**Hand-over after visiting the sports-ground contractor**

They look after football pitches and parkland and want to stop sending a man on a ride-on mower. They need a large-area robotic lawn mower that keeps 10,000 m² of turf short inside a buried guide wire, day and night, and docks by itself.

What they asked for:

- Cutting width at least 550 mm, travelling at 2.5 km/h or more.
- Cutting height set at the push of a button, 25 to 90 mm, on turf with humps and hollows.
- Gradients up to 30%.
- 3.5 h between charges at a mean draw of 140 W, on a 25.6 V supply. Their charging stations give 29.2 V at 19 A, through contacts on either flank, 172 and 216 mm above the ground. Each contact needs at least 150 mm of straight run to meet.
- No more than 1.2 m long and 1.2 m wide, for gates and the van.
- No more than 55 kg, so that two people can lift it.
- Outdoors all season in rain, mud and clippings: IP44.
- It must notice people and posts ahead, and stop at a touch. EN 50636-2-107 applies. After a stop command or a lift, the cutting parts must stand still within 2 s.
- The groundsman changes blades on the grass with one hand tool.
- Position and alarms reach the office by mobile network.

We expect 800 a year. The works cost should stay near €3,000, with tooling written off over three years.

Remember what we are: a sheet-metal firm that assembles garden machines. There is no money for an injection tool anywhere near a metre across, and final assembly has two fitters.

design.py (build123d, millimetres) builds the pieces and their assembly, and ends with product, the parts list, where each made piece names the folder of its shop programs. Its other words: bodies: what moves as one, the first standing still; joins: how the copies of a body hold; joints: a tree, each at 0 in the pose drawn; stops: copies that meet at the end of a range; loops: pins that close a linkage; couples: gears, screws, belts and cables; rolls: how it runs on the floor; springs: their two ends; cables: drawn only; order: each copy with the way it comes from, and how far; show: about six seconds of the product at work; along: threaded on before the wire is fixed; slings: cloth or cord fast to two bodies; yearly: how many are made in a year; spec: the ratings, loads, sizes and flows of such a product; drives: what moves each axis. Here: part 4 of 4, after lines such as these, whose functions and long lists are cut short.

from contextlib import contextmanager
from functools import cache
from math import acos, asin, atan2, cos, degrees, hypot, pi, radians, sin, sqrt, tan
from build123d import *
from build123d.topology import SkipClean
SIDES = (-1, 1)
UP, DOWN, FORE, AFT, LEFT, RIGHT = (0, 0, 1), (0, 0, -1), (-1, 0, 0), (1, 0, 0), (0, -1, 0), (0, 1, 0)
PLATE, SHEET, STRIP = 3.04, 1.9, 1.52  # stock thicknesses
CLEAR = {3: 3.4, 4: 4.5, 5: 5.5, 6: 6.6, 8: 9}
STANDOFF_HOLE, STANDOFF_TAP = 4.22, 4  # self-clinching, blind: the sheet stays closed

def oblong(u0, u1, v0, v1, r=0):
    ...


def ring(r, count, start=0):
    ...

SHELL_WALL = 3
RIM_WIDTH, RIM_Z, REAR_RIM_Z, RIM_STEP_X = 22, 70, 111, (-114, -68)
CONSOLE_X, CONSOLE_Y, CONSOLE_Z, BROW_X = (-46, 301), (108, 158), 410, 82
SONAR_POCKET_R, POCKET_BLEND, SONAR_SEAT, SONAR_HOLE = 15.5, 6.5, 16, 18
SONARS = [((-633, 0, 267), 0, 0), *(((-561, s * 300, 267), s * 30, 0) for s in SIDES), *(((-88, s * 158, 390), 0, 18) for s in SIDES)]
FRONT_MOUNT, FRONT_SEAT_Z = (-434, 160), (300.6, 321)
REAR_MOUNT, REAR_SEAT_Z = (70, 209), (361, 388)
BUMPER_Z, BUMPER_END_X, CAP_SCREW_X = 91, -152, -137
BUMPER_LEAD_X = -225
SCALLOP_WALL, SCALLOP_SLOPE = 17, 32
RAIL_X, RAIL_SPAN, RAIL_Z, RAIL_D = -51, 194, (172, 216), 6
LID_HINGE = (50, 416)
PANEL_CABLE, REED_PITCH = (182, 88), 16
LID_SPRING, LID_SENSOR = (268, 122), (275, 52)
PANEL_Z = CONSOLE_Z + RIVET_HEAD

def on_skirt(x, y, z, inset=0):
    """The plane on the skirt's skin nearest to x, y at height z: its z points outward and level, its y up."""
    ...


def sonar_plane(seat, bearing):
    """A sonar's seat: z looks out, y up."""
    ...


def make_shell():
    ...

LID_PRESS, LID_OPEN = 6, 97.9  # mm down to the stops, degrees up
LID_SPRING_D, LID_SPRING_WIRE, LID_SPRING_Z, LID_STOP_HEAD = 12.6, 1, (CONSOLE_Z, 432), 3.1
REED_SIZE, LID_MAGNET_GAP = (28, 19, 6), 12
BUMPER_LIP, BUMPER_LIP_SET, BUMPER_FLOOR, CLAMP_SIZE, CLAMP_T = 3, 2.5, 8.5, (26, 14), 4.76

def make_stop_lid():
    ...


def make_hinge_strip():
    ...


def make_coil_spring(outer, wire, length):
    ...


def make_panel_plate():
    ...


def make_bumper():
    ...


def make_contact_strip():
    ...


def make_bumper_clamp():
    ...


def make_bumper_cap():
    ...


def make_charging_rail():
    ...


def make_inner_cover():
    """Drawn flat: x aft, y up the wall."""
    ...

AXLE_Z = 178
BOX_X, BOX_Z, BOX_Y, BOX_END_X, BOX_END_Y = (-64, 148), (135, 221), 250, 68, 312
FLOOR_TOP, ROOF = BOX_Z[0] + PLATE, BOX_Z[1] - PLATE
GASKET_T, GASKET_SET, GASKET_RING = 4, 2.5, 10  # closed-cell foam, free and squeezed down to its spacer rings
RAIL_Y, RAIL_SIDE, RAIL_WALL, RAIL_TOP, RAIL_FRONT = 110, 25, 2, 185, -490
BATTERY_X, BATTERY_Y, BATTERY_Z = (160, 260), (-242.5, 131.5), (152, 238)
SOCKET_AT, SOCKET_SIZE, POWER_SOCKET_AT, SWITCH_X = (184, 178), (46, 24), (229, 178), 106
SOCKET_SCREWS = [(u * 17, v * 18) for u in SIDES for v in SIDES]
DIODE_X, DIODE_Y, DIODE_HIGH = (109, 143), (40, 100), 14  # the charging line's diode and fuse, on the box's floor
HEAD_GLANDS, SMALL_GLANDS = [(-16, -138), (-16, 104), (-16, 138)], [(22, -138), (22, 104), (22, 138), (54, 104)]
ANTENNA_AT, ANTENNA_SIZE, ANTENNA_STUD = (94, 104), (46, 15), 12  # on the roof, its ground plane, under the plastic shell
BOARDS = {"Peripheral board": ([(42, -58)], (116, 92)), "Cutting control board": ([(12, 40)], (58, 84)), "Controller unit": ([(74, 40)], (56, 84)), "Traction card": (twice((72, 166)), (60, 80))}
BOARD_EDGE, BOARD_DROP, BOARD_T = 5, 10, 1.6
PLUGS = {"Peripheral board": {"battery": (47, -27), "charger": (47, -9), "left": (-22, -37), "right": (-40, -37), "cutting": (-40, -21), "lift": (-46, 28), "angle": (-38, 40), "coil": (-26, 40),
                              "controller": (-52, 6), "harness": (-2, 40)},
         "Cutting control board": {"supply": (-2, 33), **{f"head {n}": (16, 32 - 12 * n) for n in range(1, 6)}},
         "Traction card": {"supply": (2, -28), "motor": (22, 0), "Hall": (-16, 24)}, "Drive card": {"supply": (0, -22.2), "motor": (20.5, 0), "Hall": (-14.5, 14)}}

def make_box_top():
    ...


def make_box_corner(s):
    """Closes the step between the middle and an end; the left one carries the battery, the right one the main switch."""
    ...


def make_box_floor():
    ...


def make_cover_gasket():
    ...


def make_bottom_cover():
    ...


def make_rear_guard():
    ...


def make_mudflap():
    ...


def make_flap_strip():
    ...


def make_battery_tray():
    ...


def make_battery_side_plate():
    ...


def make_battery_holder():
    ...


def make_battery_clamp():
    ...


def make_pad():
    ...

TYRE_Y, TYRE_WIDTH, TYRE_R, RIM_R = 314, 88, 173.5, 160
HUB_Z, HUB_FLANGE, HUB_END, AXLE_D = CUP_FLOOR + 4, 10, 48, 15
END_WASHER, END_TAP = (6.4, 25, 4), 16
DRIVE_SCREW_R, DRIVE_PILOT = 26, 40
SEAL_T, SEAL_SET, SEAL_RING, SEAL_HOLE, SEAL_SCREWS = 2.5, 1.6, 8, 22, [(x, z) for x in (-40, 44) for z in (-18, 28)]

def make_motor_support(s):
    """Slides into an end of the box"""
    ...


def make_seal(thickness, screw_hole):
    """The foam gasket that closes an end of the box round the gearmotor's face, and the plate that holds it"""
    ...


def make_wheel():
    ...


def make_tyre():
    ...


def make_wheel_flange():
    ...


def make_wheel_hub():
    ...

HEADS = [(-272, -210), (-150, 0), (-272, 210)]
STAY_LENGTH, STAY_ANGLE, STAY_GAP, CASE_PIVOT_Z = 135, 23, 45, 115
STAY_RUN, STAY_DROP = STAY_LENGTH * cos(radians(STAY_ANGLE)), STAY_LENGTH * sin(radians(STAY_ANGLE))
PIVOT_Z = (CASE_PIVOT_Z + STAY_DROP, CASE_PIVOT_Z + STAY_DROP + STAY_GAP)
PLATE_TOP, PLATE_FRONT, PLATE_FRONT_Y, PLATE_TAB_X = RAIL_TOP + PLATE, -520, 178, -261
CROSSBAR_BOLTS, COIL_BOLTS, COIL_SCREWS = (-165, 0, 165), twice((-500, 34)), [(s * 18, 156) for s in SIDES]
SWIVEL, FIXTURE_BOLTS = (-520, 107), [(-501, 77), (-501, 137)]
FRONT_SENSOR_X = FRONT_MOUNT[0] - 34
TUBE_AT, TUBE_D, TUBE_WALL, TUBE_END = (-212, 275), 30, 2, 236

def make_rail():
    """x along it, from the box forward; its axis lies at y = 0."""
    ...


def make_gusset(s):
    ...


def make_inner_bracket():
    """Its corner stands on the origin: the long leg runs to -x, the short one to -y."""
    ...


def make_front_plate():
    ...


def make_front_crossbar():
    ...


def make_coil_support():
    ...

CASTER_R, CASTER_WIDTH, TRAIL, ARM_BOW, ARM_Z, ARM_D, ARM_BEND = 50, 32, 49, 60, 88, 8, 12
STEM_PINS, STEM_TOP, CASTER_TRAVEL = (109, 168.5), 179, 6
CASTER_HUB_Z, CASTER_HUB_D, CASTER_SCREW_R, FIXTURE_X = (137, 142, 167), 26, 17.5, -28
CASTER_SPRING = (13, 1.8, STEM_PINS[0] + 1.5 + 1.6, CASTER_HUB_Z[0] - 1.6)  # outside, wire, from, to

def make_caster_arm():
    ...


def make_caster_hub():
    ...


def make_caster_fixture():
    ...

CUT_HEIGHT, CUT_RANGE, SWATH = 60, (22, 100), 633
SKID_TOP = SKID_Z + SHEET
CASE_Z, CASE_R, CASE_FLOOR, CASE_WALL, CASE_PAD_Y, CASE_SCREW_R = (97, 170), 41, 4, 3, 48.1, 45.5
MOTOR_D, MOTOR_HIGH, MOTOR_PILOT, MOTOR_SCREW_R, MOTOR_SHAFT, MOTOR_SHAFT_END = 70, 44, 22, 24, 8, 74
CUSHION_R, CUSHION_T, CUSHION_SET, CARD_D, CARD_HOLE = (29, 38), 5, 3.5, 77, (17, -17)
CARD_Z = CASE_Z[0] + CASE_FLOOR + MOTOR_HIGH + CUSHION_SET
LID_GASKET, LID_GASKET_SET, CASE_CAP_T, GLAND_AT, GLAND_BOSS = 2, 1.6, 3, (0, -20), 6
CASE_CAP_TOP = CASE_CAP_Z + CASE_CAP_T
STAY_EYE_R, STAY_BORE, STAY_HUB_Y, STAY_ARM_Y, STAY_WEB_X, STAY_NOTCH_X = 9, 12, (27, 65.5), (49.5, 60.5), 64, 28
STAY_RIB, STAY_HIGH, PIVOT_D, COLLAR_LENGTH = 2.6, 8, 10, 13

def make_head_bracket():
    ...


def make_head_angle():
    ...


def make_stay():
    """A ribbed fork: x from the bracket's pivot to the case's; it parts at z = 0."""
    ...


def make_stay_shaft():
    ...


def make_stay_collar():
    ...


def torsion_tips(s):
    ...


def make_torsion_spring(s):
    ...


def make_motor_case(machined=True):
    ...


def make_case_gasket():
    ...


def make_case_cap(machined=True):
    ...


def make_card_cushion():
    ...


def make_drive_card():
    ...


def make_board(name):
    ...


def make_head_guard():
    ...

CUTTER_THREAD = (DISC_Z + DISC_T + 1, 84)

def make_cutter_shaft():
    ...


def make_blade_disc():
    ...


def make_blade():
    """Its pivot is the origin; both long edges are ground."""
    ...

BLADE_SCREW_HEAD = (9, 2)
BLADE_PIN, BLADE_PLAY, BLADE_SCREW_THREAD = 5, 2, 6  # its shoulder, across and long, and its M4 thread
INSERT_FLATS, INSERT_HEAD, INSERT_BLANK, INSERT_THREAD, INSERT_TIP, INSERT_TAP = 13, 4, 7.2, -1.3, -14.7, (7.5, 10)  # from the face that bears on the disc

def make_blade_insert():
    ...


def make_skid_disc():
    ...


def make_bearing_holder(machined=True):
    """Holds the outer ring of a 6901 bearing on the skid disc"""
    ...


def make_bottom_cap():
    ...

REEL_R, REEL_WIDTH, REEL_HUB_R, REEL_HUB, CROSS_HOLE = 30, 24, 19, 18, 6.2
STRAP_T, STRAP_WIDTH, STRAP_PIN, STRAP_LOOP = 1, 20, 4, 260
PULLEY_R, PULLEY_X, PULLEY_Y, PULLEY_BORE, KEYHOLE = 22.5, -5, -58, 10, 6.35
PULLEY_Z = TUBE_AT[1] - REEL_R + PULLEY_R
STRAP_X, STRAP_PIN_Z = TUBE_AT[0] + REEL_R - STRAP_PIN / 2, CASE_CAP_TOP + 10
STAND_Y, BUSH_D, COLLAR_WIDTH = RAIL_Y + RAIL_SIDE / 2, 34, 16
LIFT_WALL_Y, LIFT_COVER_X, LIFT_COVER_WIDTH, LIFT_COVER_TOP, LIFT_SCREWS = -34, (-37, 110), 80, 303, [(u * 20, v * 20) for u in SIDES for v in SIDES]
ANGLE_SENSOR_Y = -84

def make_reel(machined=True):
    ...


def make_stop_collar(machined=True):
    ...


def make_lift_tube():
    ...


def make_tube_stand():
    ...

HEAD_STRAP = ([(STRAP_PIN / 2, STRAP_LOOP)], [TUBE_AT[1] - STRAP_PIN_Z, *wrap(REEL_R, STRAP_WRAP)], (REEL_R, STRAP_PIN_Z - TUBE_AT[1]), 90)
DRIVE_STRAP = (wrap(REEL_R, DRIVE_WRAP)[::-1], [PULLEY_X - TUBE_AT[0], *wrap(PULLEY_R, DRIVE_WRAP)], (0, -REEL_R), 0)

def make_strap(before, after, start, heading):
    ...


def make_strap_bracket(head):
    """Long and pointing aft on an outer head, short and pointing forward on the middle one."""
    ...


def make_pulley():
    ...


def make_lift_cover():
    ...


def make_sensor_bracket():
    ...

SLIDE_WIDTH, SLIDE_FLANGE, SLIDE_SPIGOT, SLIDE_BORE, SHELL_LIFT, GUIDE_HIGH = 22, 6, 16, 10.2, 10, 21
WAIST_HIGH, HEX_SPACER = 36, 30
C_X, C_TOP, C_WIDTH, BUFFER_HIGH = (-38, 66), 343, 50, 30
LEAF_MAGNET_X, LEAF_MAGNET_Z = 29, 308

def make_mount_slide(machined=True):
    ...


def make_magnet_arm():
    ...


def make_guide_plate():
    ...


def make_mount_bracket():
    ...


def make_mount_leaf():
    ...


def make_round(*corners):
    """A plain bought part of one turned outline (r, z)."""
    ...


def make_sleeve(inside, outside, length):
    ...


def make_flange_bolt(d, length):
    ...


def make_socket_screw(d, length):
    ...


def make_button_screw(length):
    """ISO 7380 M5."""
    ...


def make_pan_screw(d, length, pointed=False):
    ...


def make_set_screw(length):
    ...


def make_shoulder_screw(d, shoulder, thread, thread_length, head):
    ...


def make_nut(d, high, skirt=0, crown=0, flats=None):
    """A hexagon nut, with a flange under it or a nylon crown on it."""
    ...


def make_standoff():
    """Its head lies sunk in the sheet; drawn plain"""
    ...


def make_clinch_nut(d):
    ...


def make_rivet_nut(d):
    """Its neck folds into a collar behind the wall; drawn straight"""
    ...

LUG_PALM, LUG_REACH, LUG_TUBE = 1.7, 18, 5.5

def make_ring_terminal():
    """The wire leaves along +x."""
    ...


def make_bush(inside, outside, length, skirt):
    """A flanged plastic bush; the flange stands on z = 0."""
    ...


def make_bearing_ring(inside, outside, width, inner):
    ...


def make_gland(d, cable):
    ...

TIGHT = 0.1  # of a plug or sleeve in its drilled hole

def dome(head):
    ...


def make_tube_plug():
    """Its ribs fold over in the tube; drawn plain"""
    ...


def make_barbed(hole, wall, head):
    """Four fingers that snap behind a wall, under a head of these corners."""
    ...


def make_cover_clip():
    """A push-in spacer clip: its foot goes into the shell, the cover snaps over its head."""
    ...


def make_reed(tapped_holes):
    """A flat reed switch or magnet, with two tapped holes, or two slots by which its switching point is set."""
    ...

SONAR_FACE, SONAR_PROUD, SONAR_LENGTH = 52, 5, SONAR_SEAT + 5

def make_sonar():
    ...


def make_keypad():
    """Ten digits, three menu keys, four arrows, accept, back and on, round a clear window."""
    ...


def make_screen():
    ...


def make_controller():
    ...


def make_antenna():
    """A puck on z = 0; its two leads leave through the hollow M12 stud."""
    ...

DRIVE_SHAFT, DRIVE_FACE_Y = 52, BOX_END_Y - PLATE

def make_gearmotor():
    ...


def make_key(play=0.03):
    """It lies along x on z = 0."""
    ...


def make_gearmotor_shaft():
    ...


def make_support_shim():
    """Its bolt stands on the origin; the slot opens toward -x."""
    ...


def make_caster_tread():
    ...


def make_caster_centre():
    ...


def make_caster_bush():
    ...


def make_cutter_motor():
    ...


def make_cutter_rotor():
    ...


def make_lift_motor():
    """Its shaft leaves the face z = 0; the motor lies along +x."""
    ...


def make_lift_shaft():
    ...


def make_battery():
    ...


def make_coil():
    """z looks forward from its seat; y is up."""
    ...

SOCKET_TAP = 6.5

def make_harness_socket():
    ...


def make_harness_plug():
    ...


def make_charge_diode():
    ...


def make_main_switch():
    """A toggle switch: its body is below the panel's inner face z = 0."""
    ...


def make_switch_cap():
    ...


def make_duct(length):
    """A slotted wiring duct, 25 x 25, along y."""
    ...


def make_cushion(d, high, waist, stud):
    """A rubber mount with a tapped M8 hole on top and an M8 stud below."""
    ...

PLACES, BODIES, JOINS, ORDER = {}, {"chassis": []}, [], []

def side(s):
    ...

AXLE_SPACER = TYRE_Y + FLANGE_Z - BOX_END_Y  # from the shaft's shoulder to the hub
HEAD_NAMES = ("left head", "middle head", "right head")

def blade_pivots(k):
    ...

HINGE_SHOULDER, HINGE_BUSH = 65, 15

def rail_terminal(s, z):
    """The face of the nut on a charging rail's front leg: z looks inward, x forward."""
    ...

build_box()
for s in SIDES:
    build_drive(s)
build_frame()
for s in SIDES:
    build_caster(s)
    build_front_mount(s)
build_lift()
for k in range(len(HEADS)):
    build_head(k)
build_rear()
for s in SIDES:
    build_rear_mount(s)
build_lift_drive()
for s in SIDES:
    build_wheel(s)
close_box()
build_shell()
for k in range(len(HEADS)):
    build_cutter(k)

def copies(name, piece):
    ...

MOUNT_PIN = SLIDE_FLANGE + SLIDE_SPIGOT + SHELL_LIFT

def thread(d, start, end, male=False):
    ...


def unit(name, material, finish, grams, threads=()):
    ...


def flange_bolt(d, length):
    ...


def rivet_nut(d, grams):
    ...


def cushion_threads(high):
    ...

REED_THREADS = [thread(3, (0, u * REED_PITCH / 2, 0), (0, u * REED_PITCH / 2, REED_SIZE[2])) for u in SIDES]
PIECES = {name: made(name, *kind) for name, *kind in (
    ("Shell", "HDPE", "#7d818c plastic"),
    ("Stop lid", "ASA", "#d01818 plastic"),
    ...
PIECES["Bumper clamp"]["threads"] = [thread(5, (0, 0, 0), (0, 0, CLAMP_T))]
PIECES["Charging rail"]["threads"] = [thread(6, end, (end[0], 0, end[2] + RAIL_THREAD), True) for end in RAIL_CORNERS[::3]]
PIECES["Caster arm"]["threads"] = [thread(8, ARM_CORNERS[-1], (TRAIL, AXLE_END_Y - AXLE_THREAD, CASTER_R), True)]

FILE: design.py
PIECES["Cutter shaft"]["threads"] = [thread(18, (0, 0, CUTTER_THREAD[0]), (0, 0, CUTTER_THREAD[1]), True)]
PIECES["Blade insert"]["threads"] = [thread(8, (0, 0, INSERT_THREAD), (0, 0, INSERT_TIP), True), thread(4, (0, 0, INSERT_HEAD), (0, 0, INSERT_HEAD - INSERT_TAP[0]))]
for name in ("Lid spring", "Head strap", "Drive strap"):
    PIECES[name]["flexible"] = True
PIECES |= {
    "Bolt M5x10": flange_bolt(5, 10),
    "Bolt M5x25": flange_bolt(5, 25),
    "Bolt M6x10": flange_bolt(6, 10),
    "Bolt M6x12": flange_bolt(6, 12),
    "Bolt M6x16": flange_bolt(6, 16),
    "Bolt M6x20": flange_bolt(6, 20),
    "Bolt M6x25": flange_bolt(6, 25),
    "Bolt M6x35": flange_bolt(6, 35),
    "Bolt M6x40": flange_bolt(6, 40),
    "Bolt M8x30": flange_bolt(8, 30),
    "Bolt M8x40": flange_bolt(8, 40),
    "Screw M4x8": {"bought": "ISO4762 M4x8"},
    "Screw M4x12": {"bought": "ISO4762 M4x12"},
    "Screw M4x16": {"bought": "ISO4762 M4x16"},
    "Screw M4x30": {"bought": "ISO4762 M4x30"},
    "Screw M4x55": {"bought": "ISO4762 M4x55"},
    "Screw M4x60": {"bought": "ISO4762 M4x60"},
    "Screw M5x14": {"bought": "ISO4762 M5x14"},
    "Screw M5x20": {"bought": "ISO4762 M5x20"},
    "Screw M6x12": {"bought": "ISO4762 M6x12"},
    "Screw M6x50": {"bought": "ISO4762 M6x50"},
    "Screw M3x5": {"bought": "ISO7045 M3x5"},
    "Screw M3x6": {"bought": "ISO7045 M3x6"},
    "Screw M3x8": {"bought": "ISO7045 M3x8"},
    "Screw M3x10": {"bought": "ISO7045 M3x10"},
    "Screw M3x25": {"bought": "ISO7045 M3x25"},
    "Tapping screw 2.9x9.5": {"bought": "TAPPING 2.9x9.5"},
    "Tapping screw 2.9x16": {"bought": "TAPPING 2.9x16"},
    "Tapping screw 4.8x32": {"bought": "TAPPING 4.8x32"},
    "Panel screw": {"bought": "ISO7045 M4x16"},
    "Lid stop screw": {"bought": "ISO7045 M4x12"},
    "Button screw M5x10": {"bought": "ISO7380 M5x10"},
    "Set screw M6x8": {"bought": "ISO4026 M6x8"},
    "Set screw M6x16": {"bought": "ISO4026 M6x16"},
    "Hinge screw": unit("shoulder screw, shoulder 6 x 65, thread M5, stainless", "stainless steel 304", "stainless steel", 17, [thread(5, (0, 0, -HINGE_SHOULDER), (0, 0, -HINGE_SHOULDER - 6), True)]),
    "Mount pin": unit("shoulder screw, shoulder 10 x 32, thread M8, stainless", "stainless steel 304", "stainless steel", 34, [thread(8, (0, 0, -MOUNT_PIN), (0, 0, -MOUNT_PIN - 13), True)]),
    "Blade screw": unit("low-head shoulder screw, shoulder 5 x 2, thread M4, head 9 x 2, stainless, with locking patch", "stainless steel 304", "stainless steel", 1.8, [thread(4, (0, 0, -BLADE_PLAY), (0, 0, -BLADE_PLAY - BLADE_SCREW_THREAD), True)]),
    "Nut M4": {"bought": "ISO4032 M4"},
    "Nut M6": unit("serrated flange nut M6, class 8, zinc plated, DIN 6923", "steel, class 8", "zinc steel", 3.3, [thread(6, (0, 0, 0), (0, 0, 6))]),
    "Lock nut M4": {"bought": "ISO10511 M4"},
    "Lock nut M6": {"bought": "ISO7040 M6"},
    "Plain nut M8": {"bought": "ISO4032 M8"},
    "Lock nut M8": {"bought": "ISO7040 M8"},
    "Cutter nut": unit("thin hexagon nut M18 x 1.5, ISO 8675, stainless", "stainless steel 304", "stainless steel", 27, [thread(18, (0, 0, 0), (0, 0, 9))]),
    "Clinch nut M5": {"bought": "CLINCH M5"},
    "Clinch nut M6": {"bought": "CLINCH M6"},
    "Clinch stud M6": {"bought": "STUD M6x16"},
    "Standoff": unit("closed-end self-clinching standoff, 10 long, thread M3 4 deep, for a hole of 4.22, zinc plated", "zinc steel", "zinc steel", 0.94, [thread(3, (0, 0, BOARD_DROP), (0, 0, BOARD_DROP - STANDOFF_TAP))]),
    "Rivet nut M3": rivet_nut(3, 0.8),
    "Rivet nut M4": rivet_nut(4, 1.2),
    "Rivet nut M6": unit("flush-head blind rivet nut M6, hole 9, steel", "steel", "zinc steel", 4, [thread(6, (0, 0, -5), (0, 0, -15))]),
    "Washer M4": {"bought": "ISO7089 M4"},
    "Washer M8": {"bought": "ISO7089 M8"},
    "Washer M18": unit("plain washer 19 x 34 x 3, stainless", "stainless steel 304", "stainless steel", 15),
    "Large washer M5": unit("large washer M5, ISO 7093", "stainless steel 304", "stainless steel", 1.5),
    "Large washer M8": unit("large washer M8, ISO 7093", "stainless steel 304", "stainless steel", 6),
    "Sealing washer": unit("rubber washer 6 x 14 x 2, EPDM", "rubber EPDM", "black rubber", 0.3),
    "Spring pin 3x12": unit("slotted spring pin ISO 8752 3 x 12", "spring steel", "blackened steel", 0.4),
    "Strap pin": unit("slotted spring pin ISO 8752 4 x 28", "spring steel", "blackened steel", 1.8),
    "Axle spacer": unit("spacer sleeve 15 x 18 x 10, stainless", "stainless steel 304", "stainless steel", 5.9),
    "Support shim": unit("slotted shims 35 x 30, slot 9, stainless, packed to the gap at assembly, 1.5 nominal", "stainless steel 304", "stainless steel", 10),
    "Caster strut": unit("spacer sleeve 4.3 x 8 x 37, aluminium", "aluminium", "aluminium", 3.5),
    "Cover ring": unit("spacer ring 6.4 x 10 x 2.5, aluminium", "aluminium", "aluminium", 0.3),
    "Seal ring": unit("spacer ring 4.3 x 8 x 1.6, aluminium", "aluminium", "aluminium", 0.15),
    "Ring terminal": unit("bare ring terminal 6 mm2, M6", "copper, tinned", "tin", 2.1),
    "Charge diode": unit("potted ideal-diode module 60 V 30 A with 25 A fuse, self-adhesive heat pad", "aluminium", "black paint", 55),
    "Guide sleeve": unit("spacer sleeve 6.4 x 10 x 21, aluminium", "aluminium", "aluminium", 2.6),
    "Front sleeve": unit("compression limiter 8.4 x 12 x 20.4, aluminium", "aluminium", "aluminium", 3),
    "Rear sleeve": unit("compression limiter 8.4 x 12 x 27, aluminium", "aluminium", "aluminium", 4),
    "Rail sleeve": unit("spacer sleeve 6.4 x 9 x 25, aluminium", "aluminium", "aluminium", 2),
    "Bumper sleeve": unit("spacer tube 5.1 x 6 x 19.5, stainless", "stainless steel 304", "stainless steel", 1.2),
    "Cap sleeve": unit("spacer tube 5.1 x 6 x 22, stainless", "stainless steel 304", "stainless steel", 1.3),
    "Hexagon spacer": unit("hexagon coupling nut M8 x 30", "steel", "zinc steel", 23, [thread(8, (0, 0, 0), (0, 0, HEX_SPACER))]),
    "Stay bush": unit("flanged plain bush 10 x 12 x 12, flange 18, plastic", "acetal (POM)", "light grey plastic", 0.8),
    "Caster bush": unit("flanged plain bush 8 x 10 x 9.5, flange 15, plastic", "acetal (POM)", "light grey plastic", 0.5),
    "Tube bush": unit("flanged plain bush 30 x 34 x 16, flange 42, plastic", "acetal (POM)", "light grey plastic", 6),
    "Hinge bush": unit("plain sleeve bush 6 x 8 x 15, plastic", "acetal (POM)", "light grey plastic", 0.3),
    "Caster bearing outer": unit("sealed ball bearing 608-2RS, 8 x 22 x 7", "bearing steel 100Cr6", "steel", 8),
    "Caster bearing inner": unit("sealed ball bearing 608-2RS, 8 x 22 x 7", "bearing steel 100Cr6", "steel", 3.9),
    "Skid bearing outer": unit("sealed ball bearing 6901-2RS, 12 x 24 x 6", "bearing steel 100Cr6", "steel", 7),
    "Skid bearing inner": unit("sealed ball bearing 6901-2RS, 12 x 24 x 6", "bearing steel 100Cr6", "steel", 3.9),
    "Rail plug": unit("snap-in hole plug 9 mm, for 2 mm walls", "PA6", "white plastic", 0.3),
    "Brush hole plug": unit("snap-in hole plug 6.5 mm, for 3.5 mm walls", "PA6", "black plastic", 0.25),
    "Tube plug": unit("ribbed end plug for round tube 30 x 2", "LDPE", "black plastic", 4),
    "Cover clip": unit("push-in spacer clip 1 mm, for 2 mm panels", "PA6", "black plastic", 1),
    "Mount cap": unit("flexible end cap 17 x 34, vinyl", "TPE", "black rubber", 4),
    "Gland M20": unit("cable gland M20 x 1.5, low, nylon, IP68, with sealing ring", "PA6", "light grey plastic", 11, [thread(20, (0, 0, 0), (0, 0, -9), True)]),
    "Gland M16": unit("cable gland M16 x 1.5, low, nylon, IP68, with sealing ring", "PA6", "light grey plastic", 7, [thread(16, (0, 0, 0), (0, 0, -9), True)]),
    "Gland nut M20": unit("gland nut M20 x 1.5, nylon", "PA6", "light grey plastic", 1.5, [thread(20, (0, 0, 0), (0, 0, 5))]),
    "Gland nut M16": unit("gland nut M16 x 1.5, nylon", "PA6", "light grey plastic", 1, [thread(16, (0, 0, 0), (0, 0, 5))]),
    "Long duct": unit("slotted wiring duct 25 x 25 x 230, self-adhesive", "PVC", "grey plastic", 35),
    "Short duct": unit("slotted wiring duct 25 x 25 x 150, self-adhesive", "PVC", "grey plastic", 23),
    "Harness socket": unit("keyed panel socket with flange seal, 40 poles, 32 V 13 A a pole", "PBT-GF30", "black plastic", 42, [thread(3, (*p, 0), (*p, SOCKET_TAP)) for p in SOCKET_SCREWS]),
    "Harness plug": unit("sealed keyed plug with latch, 40 poles, 32 V 13 A a pole", "PBT-GF30", "black plastic", 35),
    "Main switch": unit("toggle switch 32 V 30 A, bush M12", "PA6", "black plastic", 30, [thread(12, (0, 0, 0), (0, 0, 11), True)]),
    "Switch cap": unit("sealing cap for toggle switches, with nut M12, silicone", "silicone", "black rubber", 5, [thread(12, (0, 0, 0), (0, 0, 6))]),
    "Controller unit": unit("controller module 12 V 4 W with satellite receiver, mobile modem, tilt and temperature sensors", "FR4", "aluminium", 110),
    "Antenna": unit("screw-mount puck antenna for satellite and mobile bands, 46 x 15, stud M12 x 1, IP67 with sealing pad, two coaxial leads with SMA plugs", "ASA", "black plastic", 45, [thread(12, (0, 0, 0), (0, 0, -ANTENNA_STUD), True)]),
    "Antenna nut": unit("thin panel nut M12 x 1, nickel-plated brass", "brass", "nickel", 3.5, [thread(12, (0, 0, 0), (0, 0, 3))]),
    "Battery": unit("lithium iron phosphate battery 25.6 V 19.2 Ah, 8 cells in series, with 30 A fuse, protection circuit and thermistor, aluminium case", "aluminium", "#dcdee0 paint", 5200),
    "Gearmotor": unit("brushless planetary gear motor 24 V 100 W, 72:1, 42 rpm, 16 N m, 62 mm, shaft 15 with keyway and M6 end hole, Hall sensors, IP65 with flange seal", "steel", "black paint", 2300, [thread(5, (*p, 0), (*p, -13)) for p in ring(DRIVE_SCREW_R, 4, 45)]),
    "Gearmotor shaft": unit("brushless planetary gear motor 24 V 100 W, 72:1, 42 rpm, 16 N m, 62 mm, shaft 15 with keyway and M6 end hole, Hall sensors, IP65 with flange seal", "steel", "steel", 140, [thread(6, (0, 0, DRIVE_SHAFT), (0, 0, DRIVE_SHAFT - END_TAP))]),
    "Wheel key": unit("parallel key DIN6885 A 5 x 5 x 36, steel C45", "steel C45", "steel", 6.8),
    "Shaft end washer": unit("heavy washer 6.4 x 25 x 4, stainless", "stainless steel 304", "stainless steel", 14),
    "Cutter motor": unit("brushless three-phase motor 24 V 90 W, 2700 rpm, 0.32 N m, 70 x 44, shaft 8 with flat, Hall sensors, shaft and flange seals", "steel", "aluminium", 470, [thread(4, (*p, CASE_Z[0] + CASE_FLOOR), (*p, CASE_Z[0] + CASE_FLOOR + 8)) for p in ring(MOTOR_SCREW_R, 4, 45)]),
    "Cutter rotor": unit("brushless three-phase motor 24 V 90 W, 2700 rpm, 0.32 N m, 70 x 44, shaft 8 with flat, Hall sensors, shaft and flange seals", "steel", "steel", 190),
    "Lift motor": unit("worm gear motor 24 V 12 W, 6 rpm, 5 N m, self-locking, shaft 10 with flat, IP54", "zinc", "zinc steel", 620, [thread(5, (*p, 0), (*p, -10)) for p in LIFT_SCREWS]),
    "Lift motor shaft": unit("worm gear motor 24 V 12 W, 6 rpm, 5 N m, self-locking, shaft 10 with flat, IP54", "steel", "steel", 35),
    "Caster wheel tread": unit("castor wheel 100 x 32, grey rubber, ball bearing, thread guards, bore 8", "TPE", "#8e9ea3 rubber", 90),
    "Caster wheel centre": unit("castor wheel 100 x 32, grey rubber, ball bearing, thread guards, bore 8", "PP", "black plastic", 85),
    "Caster wheel bush": unit("castor wheel 100 x 32, grey rubber, ball bearing, thread guards, bore 8", "steel", "zinc steel", 45),
    "Bumper": unit("pressure-sensitive safety edge, EPDM profile 36 x 24 with contact strip, cut to length", "rubber EPDM", "black rubber", 950),
    "Contact strip": unit("pressure-sensitive safety edge, EPDM profile 36 x 24 with contact strip, cut to length", "TPE", "yellow rubber", 90),
    "Sonar": unit("ultrasonic range sensor 40 kHz, 12 V 20 mA, RS-485, face 52, thread M18", "PBT-GF30", "black plastic", 45, [thread(18, (0, 0, -8), (0, 0, -SONAR_LENGTH), True)]),
    "Sonar nut": unit("knurled ring nut M18 x 1.5, nylon", "PA6", "black plastic", 2, [thread(18, (0, 0, 0), (0, 0, 4))]),
    "Wire coil": unit("potted pick-up coil for the guide wire with amplifier, 24 V 10 mA", "PA6", "black plastic", 160, [thread(5, (y, 0, 0), (y, 0, 10)) for y, z in COIL_SCREWS]),
    "Reed switch": unit("flat change-over reed switch 28 x 19 x 6, 30 V 0.5 A, operates at 14 mm, lets go at 16", "PA6", "black plastic", 6),
    "Short-range reed switch": unit("flat change-over reed switch 28 x 19 x 6, 30 V 0.5 A, operates at 4.5 mm, lets go at 5.5", "PA6", "black plastic", 6),
    "Magnet": unit("flat actuating magnet 28 x 19 x 6, tapped", "PA6", "black plastic", 9, REED_THREADS),
    "Lid magnet": unit("flat actuating magnet 28 x 19 x 6", "PA6", "black plastic", 9),
    "Angle sensor": unit("Hall angle sensor 5 V, 28 x 19 x 6", "PA6", "black plastic", 7, REED_THREADS),
    "Pulley magnet": unit("diametric disc magnet 10 x 6", "neodymium", "nickel", 3.5),
    "Keypad": unit("membrane keypad, 20 keys, with window, self-adhesive", "PET", "black plastic", 25),
    "Screen": unit("coated graphic display module 240 x 128 with keypad input and RS-485, 24 V 0.6 W", "FR4", "black plastic", 60),
    "Waisted cushion": unit("waisted rubber mount 28 x 36, M8 stud and tapped hole", "rubber NR", "black rubber", 38, cushion_threads(WAIST_HIGH)),
    "Rubber buffer": unit("cylindrical rubber mount 25 x 30, M8 stud and tapped hole", "rubber NR", "black rubber", 36, cushion_threads(BUFFER_HIGH)),
}


def hinge(name, on, point, axis, **more):
    return {"name": name, "type": "hinge", "on": on, "moves": name, "at": list(point), "axis": list(axis), **more}


def stay_turn(height):
    return round(STAY_ANGLE - degrees(asin((STAY_DROP + CUT_HEIGHT - height) / STAY_LENGTH)), 1)


STAY_RANGE = [stay_turn(height) for height in CUT_RANGE]
STAY_PER_TUBE = (STAY_RANGE[1] - STAY_RANGE[0]) / degrees((CUT_RANGE[1] - CUT_RANGE[0]) / (REEL_R + STRAP_T / 2))
TUBE_PER_PULLEY = (PULLEY_R + STRAP_T / 2) / (REEL_R + STRAP_T / 2)
PULLEY_RANGE = [int(10 * angle / STAY_PER_TUBE / TUBE_PER_PULLEY) / 10 for angle in STAY_RANGE]
LID_DOWN = -round(degrees(LID_PRESS / (LID_SPRING[0] - LID_HINGE[0])), 2)

JOINTS, LOOPS, STOPS, SPRINGS, DRIVES = [], [], [], [], []
# The straps only pull: a head is free to ride up over a bump, and its rise is not quite in step with the tube. Coupled both ways at the mean ratio
COUPLES = [{"follows": "lift tube", "drive": "lift pulley", "ratio": TUBE_PER_PULLEY, "cable": True}]
SLINGS = [["Drive strap-1", "lift tube", "lift pulley"]]
for n, s in enumerate(SIDES, 1):
    name, (x, y) = side(s), (SWIVEL[0], s * SWIVEL[1])
    JOINTS += [hinge(f"{name} wheel", "chassis", (0, s * TYRE_Y, AXLE_Z), LEFT), hinge(f"{name} swivel", "chassis", (x, y, CASTER_HUB_Z[0]), UP),
               {**hinge(f"{name} caster arm", f"{name} swivel", (x, y, CASTER_HUB_Z[0]), UP), "type": "slide", "range": [0, CASTER_TRAVEL]},
               hinge(f"{name} caster wheel", f"{name} caster arm", (x - TRAIL, y, CASTER_R), LEFT)]
    STOPS += [{"joint": f"{name} caster arm", "at": 0, "between": [f"Spring pin 3x12-{2 * n}", f"Caster bush-{n}"]}, {"joint": f"{name} caster arm", "at": CASTER_TRAVEL, "between": [f"Caster arm-{n}", "Front plate-1"]}]
    SPRINGS.append({"copy": f"Caster spring-{n}", "from": [f"{name} caster arm", [x, y, CASTER_SPRING[2]]], "to": [f"{name} swivel", [x, y, CASTER_SPRING[3]]]})
    DRIVES.append({"joint": f"{name} wheel", "by": [f"Gearmotor-{n}", f"Gearmotor shaft-{n}"], "rated": 16, "peak": 32, "speed": 252})
JOINTS += [hinge("lift pulley", "chassis", (PULLEY_X, PULLEY_Y, PULLEY_Z), LEFT, range=PULLEY_RANGE), hinge("lift tube", "chassis", (TUBE_AT[0], 0, TUBE_AT[1]), LEFT),
           hinge("stop lid", "chassis", (LID_HINGE[0], 0, LID_HINGE[1]), LEFT, range=[LID_DOWN, LID_OPEN], holds_by="hand")]
STOPS += [{"joint": "stop lid", "at": angle, "between": ["Stop lid-1", other]} for angle, other in ((LID_DOWN, "Lid stop screw-1"), (LID_OPEN, "Shell-1"))]

DRIVES.append({"joint": "lift pulley", "by": ["Lift motor-1", "Lift motor shaft-1"], "rated": 5, "peak": 10, "speed": 36})
for n, (head, (x, y)) in enumerate(zip(HEAD_NAMES, HEADS), 1):
    upper, lower, spindle, pivot = f"{head} upper stay", f"{head} lower stay", f"{head} spindle", Vector(x - STAY_RUN, y, PIVOT_Z[1])
    JOINTS += [hinge(upper, "chassis", pivot, LEFT, range=STAY_RANGE), hinge(head, upper, (x, y, CASE_PIVOT_Z + STAY_GAP), LEFT), hinge(lower, "chassis", (pivot.X, y, PIVOT_Z[0]), LEFT),
               hinge(spindle, head, (x, y, CASE_Z[0]), UP), hinge(f"{head} skid", spindle, (x, y, SKID_TOP), UP),
               *(hinge(f"{head} blade {k}", spindle, (*point, CUT_HEIGHT), UP) for k, point in enumerate(blade_pivots(n - 1), 1))]
    LOOPS.append({"between": [lower, head], "at": [x, y, CASE_PIVOT_Z], "axis": list(LEFT)})
    COUPLES.append({"follows": head, "drive": "lift tube", "ratio": -STAY_PER_TUBE, "cable": True})
    SLINGS.append([f"Head strap-{n}", "lift tube", head])
    DRIVES.append({"joint": spindle, "by": [f"Cutter motor-{n}", f"Cutter rotor-{n}"], "rated": 0.32, "peak": 0.9, "speed": 16200})
    for s in SIDES:
        tips = [list(pivot + Vector(root) + Vector(way) * leg) for root, way, leg in torsion_tips(s)]
        SPRINGS.append({"copy": f"Torsion spring {side(s)}-{n}", "from": ["chassis", tips[0]], "to": [upper, tips[1]]})


def cable(d, *points, finish="black rubber"):
    """Through points (x, y, z), each of which may add its heading and its body; the others head from the point before to the next."""
    places = [Vector(*point[:3]) for point in points]
    through = []
    for k, point in enumerate(points):
        chords = [(b - a).normalized() for a, b in zip(places[max(k - 1, 0):k + 1], places[max(k, 1):k + 2])]
        way = Vector(point[3]) if len(point) > 3 else sum(chords, Vector()).normalized()
        through.append([point[4] if len(point) > 4 else "chassis", [round(v, 1) for v in places[k]], [round(v, 3) for v in way]])
    return {"d": d, "finish": finish, "through": through}


def between_splices(whole, branches):
    """A harness trunk as its runs from one branch to the next."""
    through, starts = whole["through"], [branch["through"][0][1] for branch in branches]
    cuts = [0] + [k for k in range(1, len(through) - 1) if through[k][1] in starts] + [len(through) - 1]
    return [{**whole, "through": through[a:b + 1]} for a, b in zip(cuts, cuts[1:])]


def plug(board, name, way, copy=0):
    """At a plug of a board under the box's roof."""
    (x, y), (u, v) = BOARDS[board][0][copy], PLUGS[board][name]
    return x + u, y - v, BOX_Z[1] - BOARD_DROP - BOARD_T, way


def dip(a, b, z):
    """The low point of a cable that hangs from a to b."""
    return (a[0] + b[0]) / 2, (a[1] + b[1]) / 2, z, Vector(b[0] - a[0], b[1] - a[1]).normalized()


def gland(point):
    """Up through a gland in the roof."""
    return (*point, ROOF - 8, UP), (*point, BOX_Z[1] + 25, UP)


def flipped(points, s):
    return [(x, s * y, z, *((w[0], s * w[1], w[2]) for w in way)) for x, y, z, *way in points]


def box_cables():
    main = lambda name, way=DOWN: plug("Peripheral board", name, way)
    link = lambda d, a, b, z: cable(d, a, dip(a, b, z), b)
    controller = (*BOARDS["Controller unit"][0][0], BOX_Z[1] - BOARD_DROP - BOARD_T - 14, UP)
    switch = lambda x, way: (SWITCH_X + x, BOX_Y - PLATE - 20, AXLE_Z, way)
    cables = [link(6, main("cutting"), plug("Cutting control board", "supply", UP), 186), link(4, main("controller"), controller, 172),
              cable(7, (200, BATTERY_Y[1], 222, RIGHT), (196, 162, 246), (150, 160, 284), (50, 140, 282), *((x, y, z, DOWN) for x, y, z, _ in gland(SMALL_GLANDS[2])[::-1]), (48, 150, 172), (88, 190, 168), switch(-9, RIGHT)),
              cable(6, switch(0, LEFT), (102, 170, 160), (96, 30, 162), main("battery", UP), finish="red rubber"),
              cable(5, main("lift"), (10, -60, 160), (48, 60, 156), *gland(SMALL_GLANDS[3]), (84, 98, 266), (116, 66, 242), (128, 14, 229), (108, -12, 225.5, FORE), (92, -12, 241, UP)),
              cable(4, main("angle"), dip(main("angle"), SMALL_GLANDS[0], 190), *gland(SMALL_GLANDS[0]), (34, -120, 268), (37, -92, 268), (PULLEY_X + 14, ANGLE_SENSOR_Y + 3, PULLEY_Z, FORE)),
              cable(5, main("coil"), (-8, -108, 184), (-39, -78, 204, RIGHT), (-39, 78, 204, RIGHT), (-30, 118, 192), (4, 120, 180), *gland(SMALL_GLANDS[1]), (4, 88, 270), (-60, 88, 246), (-212, 90, 232), (-300, 90, 204),
                    (-360, 56, 196), (-420, 48, 172), (-480, 56, 166), (-521, 55, 166, FORE), (-544, 32, 166, LEFT))]
    for copy, s in enumerate(SIDES):
        card = lambda name, way: plug("Traction card", name, way, copy)
        cables += [link(6, main(side(s)), card("supply", UP), 150 + 16 * (s < 0)), cable(6, (30, s * 172, 170, AFT), (68, s * 170, 172), card("motor", UP)),
                   cable(3, (31, card("Hall", UP)[1] + 22 * (s > 0), 180, AFT), card("Hall", UP))]
    x, y = ANTENNA_AT
    return cables + [link(2.8, (x + 2 * u, y, BOX_Z[1] - ANTENNA_STUD, DOWN), (x - 8 + 6 * u, y - 50, *controller[2:]), 174) for u in SIDES]


def head_cables():
    overhead = ([(-48, -146, 294), (-130, -160, 303), (-212, -170, 305), (-256, -206, 290)], [(-42, 96, 288), (-92, 52, 305), (-136, -4, 292)], [(-48, 144, 294), (-130, 156, 303), (-212, 164, 305), (-258, 182, 288)])
    cables = []
    for n, (head, (x, y), roof, way) in enumerate(zip(HEAD_NAMES, HEADS, HEAD_GLANDS, overhead), 1):
        source, top, card = plug("Cutting control board", f"head {n}", DOWN), (x + GLAND_AT[0], y + GLAND_AT[1]), CARD_Z + BOARD_T
        cables.append(cable(8, source, dip(source, roof, 184 - 11 * n), *gland(roof), *way, (*top, CASE_CAP_TOP + 32, DOWN, head), (*top, card, DOWN, head)))
        for name, d, aside, rise in (("motor", 2.5, 1.5, 9), ("Hall", 2, -1.5, 13)):
            hole, end = (x + CARD_HOLE[0] + aside, y + CARD_HOLE[1]), (x + PLUGS["Drive card"][name][0], y + PLUGS["Drive card"][name][1])
            cables.append(cable(d, (*hole, CARD_Z - CUSHION_SET, UP, head), (*hole, card, UP, head), (*dip(hole, end, card + rise), head), (*end, card, DOWN, head)))
        line = TUBE_AT[0] + REEL_R + STRAP_T / 2
        cables.append(cable(STRAP_T, (line, y, TUBE_AT[1], DOWN, "lift tube"), (line, y, STRAP_PIN_Z, DOWN, head), finish="black fabric"))  # the strap's line of pull
    line = PULLEY_Z - PULLEY_R - STRAP_T / 2
    return cables + [cable(STRAP_T, (PULLEY_X, PULLEY_Y, line, FORE, "lift pulley"), (TUBE_AT[0], PULLEY_Y, line, FORE, "lift tube"), finish="black fabric")]


def shell_cables():
    """The harness forks behind the right rear mount, and runs forward on both sides under the inner skin. Its ties and their mounts are left out"""
    fork, split, lid_fork = (196, 214, 300), (192, 256, 250), (LID_SENSOR[0], 0, CONSOLE_Z - 4, UP)
    diode = lambda y: (sum(DIODE_X) / 2, y, FLOOR_TOP + DIODE_HIGH / 2 + 2, RIGHT)
    trunk = [(150, 252, 305), (110, 256, 305), (10, 256, 305), (-190, 256, 305), (-400, 258, 286), (-480, 264, 272)]
    back = lambda k, s=1: (*sonar_plane(*SONARS[k][:2]).from_local_coords((0, 0, -SONAR_LENGTH)), tuple(sonar_plane(*SONARS[k][:2]).z_dir))
    lead = on_skirt(BUMPER_LEAD_X, 495, BUMPER_Z)
    cables = [cable(9, plug("Peripheral board", "harness", DOWN), (56, -132, 172), (98, -166, 180), (125, -126, 205, RIGHT), (125, 100, 205, RIGHT), (102, 152, 184, RIGHT), (BOX_X[1] - 14, *SOCKET_AT, AFT)),
              cable(11, (BOX_X[1] + 30, *SOCKET_AT, AFT), (218, 186, 200), (226, 194, 256), fork),
              cable(5, trunk[4], (-462, 214, 276), (-516, 90, 270), (-560, 8, 267), back(0)),
              cable(4, (204, 150, 305), (180, 96, 326), (PANEL_CABLE[0] - 2, PANEL_CABLE[1] - 1, 360, UP), (PANEL_CABLE[0] - 2, PANEL_CABLE[1] - 1, 390, UP), (PANEL_CABLE[0] - 2, 72, 402, LEFT), (PANEL_CABLE[0] - 2, 51, 402, LEFT)),
              cable(3, (204, 150, 305), (190, 100, 330), (PANEL_CABLE[0] + 2, PANEL_CABLE[1] + 1, 366, UP), (200, 80, 381), (250, 20, 381), lid_fork),
              *(cable(2, lid_fork, (lid_fork[0], s * 12, PANEL_Z + z + 3), (lid_fork[0], s * (LID_SENSOR[1] - REED_SIZE[0] / 2), PANEL_Z + z, (0, s, 0))) for s in SIDES for z in (3, 9)),
              cable(4, trunk[3], (-244, 310, 300), (-256, 400, 268), (-250, 450, 200), (-232, 446, 120), (*lead.offset(-RIM_WIDTH - 2).origin, lead.z_dir), (*lead.offset(11).origin, lead.z_dir)),
              cable(7, plug("Peripheral board", "charger", DOWN), (100, -24, 172), (120, 8, 156), diode(DIODE_Y[0])),
              cable(7, diode(DIODE_Y[1]), (116, 150, 152), (108, 192, 166), (BOX_X[1] - 9, *POWER_SOCKET_AT, AFT), (BOX_X[1] + 25, *POWER_SOCKET_AT, AFT), (200, 238, 204), split)]
    for s in SIDES:
        cross = [] if s > 0 else [(204, -150, 305), (204, 150, 305), (192, 216, 302)]
        whole = cable(8, fork, *flipped(cross + trunk, s), back(2 if s > 0 else 1))
        cables += [cable(4, *flipped(points, s)) for points in (
            [trunk[2], (-12, 222, 314), (-28, 172, 338), (-40, 158, 374), back(4)],
            [trunk[1], (101, 252, 334), (101, 236, C_TOP + 3, LEFT), (REAR_MOUNT[0] + LEAF_MAGNET_X + 2, REAR_MOUNT[1] + 14, C_TOP + 3, LEFT)],
            [trunk[2], (25, 244, 307), (REAR_MOUNT[0] + C_X[0] - 3, REAR_MOUNT[1] + 14, LEAF_MAGNET_Z, LEFT)],
            [trunk[4], (-456, 240, 256), (FRONT_SENSOR_X, 204, 206), (FRONT_SENSOR_X, FRONT_MOUNT[1] + 14, PLATE_TOP + 3, LEFT)])]
        cables += between_splices(whole, cables)
        cross, ends = [] if s > 0 else [(206, -206, 280), (214, -110, 262), (214, 200, 268)], (-214, 446, 196)
        cables.append(cable(7, split, *flipped(cross + [(150, 276, 282), (0, 282, 282), (-150, 288, 282), (-222, 334, 266), (-236, 406, 226), ends], s)))
        for z, colour in zip(RAIL_Z, ("black rubber", "red rubber")):
            cables.append(cable(4, *flipped([ends], s), (*rail_terminal(s, z).from_local_coords((LUG_REACH, 0, LUG_TUBE / 2)), AFT), finish=colour))
    return cables


# Supply: the 25.6 V 19.2 Ah battery (25 A) feeds the peripheral board through its own 30 A fuse and the main switch.
#   The charging rails bring 29.2 V 19 A to the same rail through the charge diode and its 25 A fuse, so they are dead away from the station.
#   15 A fuse and relay K1: two traction cards, each with a power and a Hall cable to its gearmotor (4.2 A, 8 A at most).
#   15 A fuse and relay K2: the cutting control board, whose 5 A fuses feed the drive card and motor in each head (3.8 A) by the head cables (24 V, ground, speed, tacho, ENABLE).
#   Each traction and drive card reads its motor's current at a shunt, and holds it to the motor's peak when a wheel or a disc is blocked.
#   5 A fuse: the bridge of the lift motor (0.5 A), whose worm holds it.
#   2 A fuses: 5 V 1 A for the logic and the angle sensor; 12 V 1 A for the controller; 12 V 1 A for the five sonars; the panel; the wire coil; the stop loop.
#   Stop: the lid's right pair of reed switches lies in the feed of both relays' coils, so pressing or lifting cuts the drives. The left pair goes to an input,
#   which keeps the relays off until a restart at the keypad. Bumper and mount switches go to inputs too; a lifted shell opens the coils' return. All these use the shell harness.
#   Blade brake (a category 1 stop): when the coils' feed or return opens, K1 drops and ENABLE goes dead at once. Each drive card then has its upper switches locked off,
#   and shorts its motor through the lower ones (0.54 N m, 6.4 A), so the discs stand within 2 s. A capacitor on K2's coil holds it meanwhile; it drops after about 2.5 s.
#   Wheel brake: K1 is a change-over relay. Dropped, it lays the traction cards' supply on brake resistors, which the motors feed through the bridges' diodes, with or without the battery.
CABLES = box_cables() + head_cables() + shell_cables()


def spindles(angle):
    return {f"{head} spindle": angle for head in HEAD_NAMES}


def blades(angle):
    return {f"{head} blade {k}": angle for head in HEAD_NAMES for k in (1, 2, 3)}


product = {
    "name": "Large-area robotic lawn mower with three floating heads",
    "yearly": 800,
    "pieces": PIECES,
    "bodies": BODIES,
    "joins": JOINS,  # socket, button and set screws in tapped holes also get thread-locker, which seals them; not listed
    "joints": JOINTS,
    "loops": LOOPS,
    "stops": STOPS,
    "couples": COUPLES,
    "slings": SLINGS,
    "springs": SPRINGS,
    "drives": DRIVES,
    "rolls": {"along": list(FORE), "wheels": [[f"{side(s)} {joint}", f"{tyre}-{n}"] for joint, tyre in (("wheel", "Tyre"), ("caster wheel", "Caster wheel tread")) for n, s in enumerate(SIDES, 1)]},
    "cables": CABLES,
    "order": ORDER,
    "show": [{"move": {"stop lid": 75}, "seconds": 0.8},
             {"move": {"stop lid": 0, "lift pulley": PULLEY_RANGE[1], "left swivel": 180, "right swivel": -180}, "seconds": 1.2},
             {"move": {"lift pulley": PULLEY_RANGE[0] + 20, **spindles(720), **blades(90)}, "seconds": 1.5},
             {"move": {"roll": 900, **spindles(4320)}, "seconds": 3, "steady": True}],
    "spec": {"size": [1002, 1044, 466], "grams": 48000, "volts": 25.6, "watts": 140, "ip": 44, "run_hours": 3.5},
}

if __name__ == "__main__":
    assembly = Compound(children=[
        *copies("Shell", make_shell()),  # Shell
        *copies("Stop lid", make_stop_lid()),  # Stop lid
        *copies("Hinge strip", make_hinge_strip()),  # Hinge strip
        *copies("Lid spring", make_coil_spring(LID_SPRING_D, LID_SPRING_WIRE, LID_SPRING_Z[1] - LID_SPRING_Z[0])),  # Lid spring
        *copies("Panel plate", make_panel_plate()),  # Panel plate
        *copies("Bumper clamp", make_bumper_clamp()),  # Bumper clamp
        *copies("Bumper cap", make_bumper_cap()),  # Bumper cap
        *copies("Charging rail", make_charging_rail()),  # Charging rail
        *copies("Inner cover", make_inner_cover()),  # Inner cover
        *copies("Box top", make_box_top()),  # Box top
        *copies("Box corner left", make_box_corner(-1)),  # Box corner left
        *copies("Box corner right", make_box_corner(1)),  # Box corner right
        *copies("Box floor", make_box_floor()),  # Box floor
        *copies("Cover gasket", make_cover_gasket()),  # Cover gasket
        *copies("Bottom cover", make_bottom_cover()),  # Bottom cover
        *copies("Rear guard", make_rear_guard()),  # Rear guard
        *copies("Mudflap", make_mudflap()),  # Mudflap
        *copies("Flap strip", make_flap_strip()),  # Flap strip
        *copies("Battery tray", make_battery_tray()),  # Battery tray
        *copies("Battery side plate", make_battery_side_plate()),  # Battery side plate
        *copies("Battery holder", make_battery_holder()),  # Battery holder
        *copies("Battery clamp", make_battery_clamp()),  # Battery clamp
        *copies("Pad", make_pad()),  # Pad
        *copies("Motor support left", make_motor_support(-1)),  # Motor support left
        *copies("Motor support right", make_motor_support(1)),  # Motor support right
        *copies("End gasket", make_seal(SEAL_T, SEAL_RING + 0.2)),  # End gasket
        *copies("Seal plate", make_seal(SHEET, CLEAR[4])),  # Seal plate
        *copies("Wheel", make_wheel()),  # Wheel
        *copies("Tyre", make_tyre()),  # Tyre
        *copies("Wheel flange", make_wheel_flange()),  # Wheel flange
        *copies("Wheel hub", make_wheel_hub()),  # Wheel hub
        *copies("Rail", make_rail()),  # Rail
        *copies("Gusset left", make_gusset(-1)),  # Gusset left
        *copies("Gusset right", make_gusset(1)),  # Gusset right
        *copies("Inner bracket", make_inner_bracket()),  # Inner bracket
        *copies("Front plate", make_front_plate()),  # Front plate
        *copies("Front crossbar", make_front_crossbar()),  # Front crossbar
        *copies("Coil support", make_coil_support()),  # Coil support
        *copies("Caster arm", make_caster_arm()),  # Caster arm
        *copies("Caster hub", make_caster_hub()),  # Caster hub
        *copies("Caster fixture", make_caster_fixture()),  # Caster fixture
        *copies("Caster spring", make_coil_spring(*CASTER_SPRING[:2], CASTER_SPRING[3] - CASTER_SPRING[2])),  # Caster spring
        *copies("Head bracket", make_head_bracket()),  # Head bracket
        *copies("Head angle", make_head_angle()),  # Head angle
        *copies("Stay", make_stay()),  # Stay
        *copies("Stay shaft", make_stay_shaft()),  # Stay shaft
        *copies("Stay collar", make_stay_collar()),  # Stay collar
        *copies("Torsion spring left", make_torsion_spring(-1)),  # Torsion spring left
        *copies("Torsion spring right", make_torsion_spring(1)),  # Torsion spring right
        *copies("Motor case", make_motor_case()),  # Motor case
        *copies("Case gasket", make_case_gasket()),  # Case gasket
        *copies("Case cap", make_case_cap()),  # Case cap
        *copies("Card cushion", make_card_cushion()),  # Card cushion
        *copies("Head guard", make_head_guard()),  # Head guard
        *copies("Cutter shaft", make_cutter_shaft()),  # Cutter shaft
        *copies("Blade disc", make_blade_disc()),  # Blade disc
        *copies("Blade", make_blade()),  # Blade
        *copies("Blade insert", make_blade_insert()),  # Blade insert
        *copies("Skid disc", make_skid_disc()),  # Skid disc
        *copies("Bearing holder", make_bearing_holder()),  # Bearing holder
        *copies("Bottom cap", make_bottom_cap()),  # Bottom cap
        *copies("Lift tube", make_lift_tube()),  # Lift tube
        *copies("Tube stand", make_tube_stand()),  # Tube stand
        *copies("Reel", make_reel()),  # Reel
        *copies("Stop collar", make_stop_collar()),  # Stop collar
        *copies("Head strap", make_strap(*HEAD_STRAP)),  # Head strap
        *copies("Drive strap", make_strap(*DRIVE_STRAP)),  # Drive strap
        *copies("Long strap bracket", make_strap_bracket(0)),  # Long strap bracket
        *copies("Short strap bracket", make_strap_bracket(1)),  # Short strap bracket
        *copies("Pulley", make_pulley()),  # Pulley
        *copies("Lift cover", make_lift_cover()),  # Lift cover
        *copies("Sensor bracket", make_sensor_bracket()),  # Sensor bracket
        *copies("Mount slide", make_mount_slide()),  # Mount slide
        *copies("Magnet arm", make_magnet_arm()),  # Magnet arm
        *copies("Guide plate", make_guide_plate()),  # Guide plate
        *copies("Mount bracket", make_mount_bracket()),  # Mount bracket
        *copies("Mount leaf", make_mount_leaf()),  # Mount leaf
        *copies("Peripheral board", make_board("Peripheral board")),  # Peripheral board
        *copies("Cutting control board", make_board("Cutting control board")),  # Cutting control board
        *copies("Traction card", make_board("Traction card")),  # Traction card
        *copies("Drive card", make_drive_card()),  # Drive card
        *copies("Bolt M5x10", make_flange_bolt(5, 10)),  # Bolt M5x10
        *copies("Bolt M5x25", make_flange_bolt(5, 25)),  # Bolt M5x25
        *copies("Bolt M6x10", make_flange_bolt(6, 10)),  # Bolt M6x10
        *copies("Bolt M6x12", make_flange_bolt(6, 12)),  # Bolt M6x12
        *copies("Bolt M6x16", make_flange_bolt(6, 16)),  # Bolt M6x16
        *copies("Bolt M6x20", make_flange_bolt(6, 20)),  # Bolt M6x20
        *copies("Bolt M6x25", make_flange_bolt(6, 25)),  # Bolt M6x25
        *copies("Bolt M6x35", make_flange_bolt(6, 35)),  # Bolt M6x35
        *copies("Bolt M6x40", make_flange_bolt(6, 40)),  # Bolt M6x40
        *copies("Bolt M8x30", make_flange_bolt(8, 30)),  # Bolt M8x30
        *copies("Bolt M8x40", make_flange_bolt(8, 40)),  # Bolt M8x40
        *copies("Screw M4x8", make_socket_screw(4, 8)),  # Screw M4x8
        *copies("Screw M4x12", make_socket_screw(4, 12)),  # Screw M4x12
        *copies("Screw M4x16", make_socket_screw(4, 16)),  # Screw M4x16
        *copies("Screw M4x30", make_socket_screw(4, 30)),  # Screw M4x30
        *copies("Screw M4x55", make_socket_screw(4, 55)),  # Screw M4x55
        *copies("Screw M4x60", make_socket_screw(4, 60)),  # Screw M4x60
        *copies("Screw M5x14", make_socket_screw(5, 14)),  # Screw M5x14
        *copies("Screw M5x20", make_socket_screw(5, 20)),  # Screw M5x20
        *copies("Screw M6x12", make_socket_screw(6, 12)),  # Screw M6x12
        *copies("Screw M6x50", make_socket_screw(6, 50)),  # Screw M6x50
        *copies("Screw M3x5", make_pan_screw(3, 5)),  # Screw M3x5
        *copies("Screw M3x6", make_pan_screw(3, 6)),  # Screw M3x6
        *copies("Screw M3x8", make_pan_screw(3, 8)),  # Screw M3x8
        *copies("Screw M3x10", make_pan_screw(3, 10)),  # Screw M3x10
        *copies("Screw M3x25", make_pan_screw(3, 25)),  # Screw M3x25
        *copies("Tapping screw 2.9x9.5", make_pan_screw(2.9, 9.5, True)),  # Tapping screw 2.9x9.5
        *copies("Tapping screw 2.9x16", make_pan_screw(2.9, 16, True)),  # Tapping screw 2.9x16
        *copies("Tapping screw 4.8x32", make_pan_screw(4.8, 32, True)),  # Tapping screw 4.8x32
        *copies("Panel screw", make_pan_screw(4, 16)),  # Panel screw
        *copies("Lid stop screw", make_pan_screw(4, 12)),  # Lid stop screw
        *copies("Button screw M5x10", make_button_screw(10)),  # Button screw M5x10
        *copies("Set screw M6x8", make_set_screw(8)),  # Set screw M6x8
        *copies("Set screw M6x16", make_set_screw(16)),  # Set screw M6x16
        *copies("Hinge screw", make_shoulder_screw(6, HINGE_SHOULDER, 5, 6, (10, 4.5))),  # Hinge screw
        *copies("Mount pin", make_shoulder_screw(10, MOUNT_PIN, 8, 13, (16, 7))),  # Mount pin
        *copies("Blade screw", make_shoulder_screw(BLADE_PIN, BLADE_PLAY, 4, BLADE_SCREW_THREAD, BLADE_SCREW_HEAD)),  # Blade screw
        *copies("Nut M4", make_nut(4, 3.2)),  # Nut M4
        *copies("Nut M6", make_nut(6, 6, skirt=14.2)),  # Nut M6
        *copies("Lock nut M4", make_nut(4, 3.2, crown=5)),  # Lock nut M4
        *copies("Lock nut M6", make_nut(6, 5.2, crown=7)),  # Lock nut M6
        *copies("Plain nut M8", make_nut(8, 6.8)),  # Plain nut M8
        *copies("Lock nut M8", make_nut(8, 6.8, crown=9.2)),  # Lock nut M8
        *copies("Cutter nut", make_nut(18, 9)),  # Cutter nut
        *copies("Clinch nut M5", make_clinch_nut(5)),  # Clinch nut M5
        *copies("Clinch nut M6", make_clinch_nut(6)),  # Clinch nut M6

        *copies("Clinch stud M6", make_round((0, 0), (3, 0), (3, 15.4), (2.4, 16), (0, 16))),  # Clinch stud M6
        *copies("Standoff", make_standoff()),  # Standoff
        *copies("Rivet nut M3", make_rivet_nut(3)),  # Rivet nut M3
        *copies("Rivet nut M4", make_rivet_nut(4)),  # Rivet nut M4
        *copies("Rivet nut M6", make_round(*oblong(3, 4.5, -15, 0))),  # Rivet nut M6
        *copies("Washer M4", make_sleeve(4.3, 9, 0.8)),  # Washer M4
        *copies("Washer M8", make_sleeve(8.4, 16, 1.6)),  # Washer M8
        *copies("Washer M18", make_sleeve(19, 34, 3)),  # Washer M18
        *copies("Large washer M5", make_sleeve(5.3, 15, 1.2)),  # Large washer M5
        *copies("Large washer M8", make_sleeve(8.4, 24, 2)),  # Large washer M8
        *copies("Sealing washer", make_sleeve(6, 14, 2)),  # Sealing washer
        *copies("Spring pin 3x12", make_sleeve(1.8, 3, 12)),  # Spring pin 3x12
        *copies("Strap pin", make_sleeve(2.4, STRAP_PIN, 28)),  # Strap pin
        *copies("Axle spacer", make_sleeve(AXLE_D + 0.1, 18, AXLE_SPACER)),  # Axle spacer
        *copies("Support shim", make_support_shim()),  # Support shim
        *copies("Caster strut", make_sleeve(4.3, 8, RAIL_TOP - CASTER_HUB_Z[1] - 2 * PLATE)),  # Caster strut
        *copies("Cover ring", make_sleeve(6.4, GASKET_RING, GASKET_SET)),  # Cover ring
        *copies("Seal ring", make_sleeve(4.3, SEAL_RING, SEAL_SET)),  # Seal ring
        *copies("Ring terminal", make_ring_terminal()),  # Ring terminal
        *copies("Charge diode", make_charge_diode()),  # Charge diode
        *copies("Guide sleeve", make_sleeve(6.4, 10, GUIDE_HIGH)),  # Guide sleeve
        *copies("Front sleeve", make_sleeve(8.4, 12 + TIGHT, FRONT_SEAT_Z[1] - FRONT_SEAT_Z[0])),  # Front sleeve
        *copies("Rear sleeve", make_sleeve(8.4, 12 + TIGHT, REAR_SEAT_Z[1] - REAR_SEAT_Z[0])),  # Rear sleeve
        *copies("Rail sleeve", make_sleeve(6.4, 9 + TIGHT, RAIL_SIDE)),  # Rail sleeve
        *copies("Bumper sleeve", make_sleeve(5.1, 6 + TIGHT, SCALLOP_WALL + BUMPER_LIP_SET)),  # Bumper sleeve
        *copies("Cap sleeve", make_sleeve(5.1, 6 + TIGHT, RIM_WIDTH)),  # Cap sleeve
        *copies("Hexagon spacer", make_nut(8, HEX_SPACER)),  # Hexagon spacer
        *copies("Stay bush", make_bush(PIVOT_D, STAY_BORE, 12, 18)),  # Stay bush
        *copies("Caster bush", make_bush(ARM_D, 10, 9.5, 15)),  # Caster bush
        *copies("Tube bush", make_bush(TUBE_D + 0.25, BUSH_D, 16, 42)),  # Tube bush
        *copies("Hinge bush", make_sleeve(6.05, 8 + TIGHT, HINGE_BUSH)),  # Hinge bush
        *copies("Caster bearing outer", make_bearing_ring(8, 22, 7, False)),  # Caster bearing outer
        *copies("Caster bearing inner", make_bearing_ring(8, 22, 7, True)),  # Caster bearing inner
        *copies("Skid bearing outer", make_bearing_ring(12, 24, 6, False)),  # Skid bearing outer
        *copies("Skid bearing inner", make_bearing_ring(12, 24, 6, True)),  # Skid bearing inner
        *copies("Rail plug", make_barbed(9, RAIL_WALL + 0.05, dome(12))),  # Rail plug
        *copies("Brush hole plug", make_barbed(6.5, SHELL_WALL + 0.55, dome(12))),  # Brush hole plug
        *copies("Tube plug", make_tube_plug()),  # Tube plug
        *copies("Cover clip", make_cover_clip()),  # Cover clip
        *copies("Mount cap", make_round((8.25, 0), (10, 0), (10, 36, 3), (0, 36), (0, 34.5), (8.25, 34.5, 1.5))),  # Mount cap
        *copies("Gland M20", make_gland(20, 10)),  # Gland M20
        *copies("Gland M16", make_gland(16, 9)),  # Gland M16
        *copies("Gland nut M20", make_nut(20, 5, flats=24)),  # Gland nut M20
        *copies("Gland nut M16", make_nut(16, 5, flats=20)),  # Gland nut M16
        *copies("Long duct", make_duct(230)),  # Long duct
        *copies("Short duct", make_duct(150)),  # Short duct
        *copies("Harness socket", make_harness_socket()),  # Harness socket
        *copies("Harness plug", make_harness_plug()),  # Harness plug
        *copies("Main switch", make_main_switch()),  # Main switch
        *copies("Switch cap", make_switch_cap()),  # Switch cap
        *copies("Controller unit", make_controller()),  # Controller unit
        *copies("Antenna", make_antenna()),  # Antenna
        *copies("Antenna nut", make_nut(12, 3, flats=17)),  # Antenna nut
        *copies("Battery", make_battery()),  # Battery
        *copies("Gearmotor", make_gearmotor()),  # Gearmotor
        *copies("Gearmotor shaft", make_gearmotor_shaft()),  # Gearmotor shaft
        *copies("Wheel key", make_key()),  # Wheel key
        *copies("Shaft end washer", make_sleeve(*END_WASHER)),  # Shaft end washer
        *copies("Cutter motor", make_cutter_motor()),  # Cutter motor
        *copies("Cutter rotor", make_cutter_rotor()),  # Cutter rotor
        *copies("Lift motor", make_lift_motor()),  # Lift motor
        *copies("Lift motor shaft", make_lift_shaft()),  # Lift motor shaft
        *copies("Caster wheel tread", make_caster_tread()),  # Caster wheel tread
        *copies("Caster wheel centre", make_caster_centre()),  # Caster wheel centre
        *copies("Caster wheel bush", make_caster_bush()),  # Caster wheel bush
        *copies("Bumper", make_bumper()),  # Bumper
        *copies("Contact strip", make_contact_strip()),  # Contact strip
        *copies("Sonar", make_sonar()),  # Sonar
        *copies("Sonar nut", make_sleeve(SONAR_HOLE, 24, 4)),  # Sonar nut
        *copies("Wire coil", make_coil()),  # Wire coil
        *copies("Reed switch", make_reed(False)),  # Reed switch
        *copies("Short-range reed switch", make_reed(False)),  # Short-range reed switch
        *copies("Magnet", make_reed(True)),  # Magnet
        *copies("Lid magnet", make_reed(False)),  # Lid magnet
        *copies("Angle sensor", make_reed(True)),  # Angle sensor
        *copies("Pulley magnet", make_round(*oblong(0, PULLEY_BORE / 2 - 0.03, 0, 6))),  # Pulley magnet
        *copies("Keypad", make_keypad()),  # Keypad
        *copies("Screen", make_screen()),  # Screen
        *copies("Waisted cushion", make_cushion(28, WAIST_HIGH, 15, 12)),  # Waisted cushion
        *copies("Rubber buffer", make_cushion(25, BUFFER_HIGH, 24.9, 12)),  # Rubber buffer
    ])
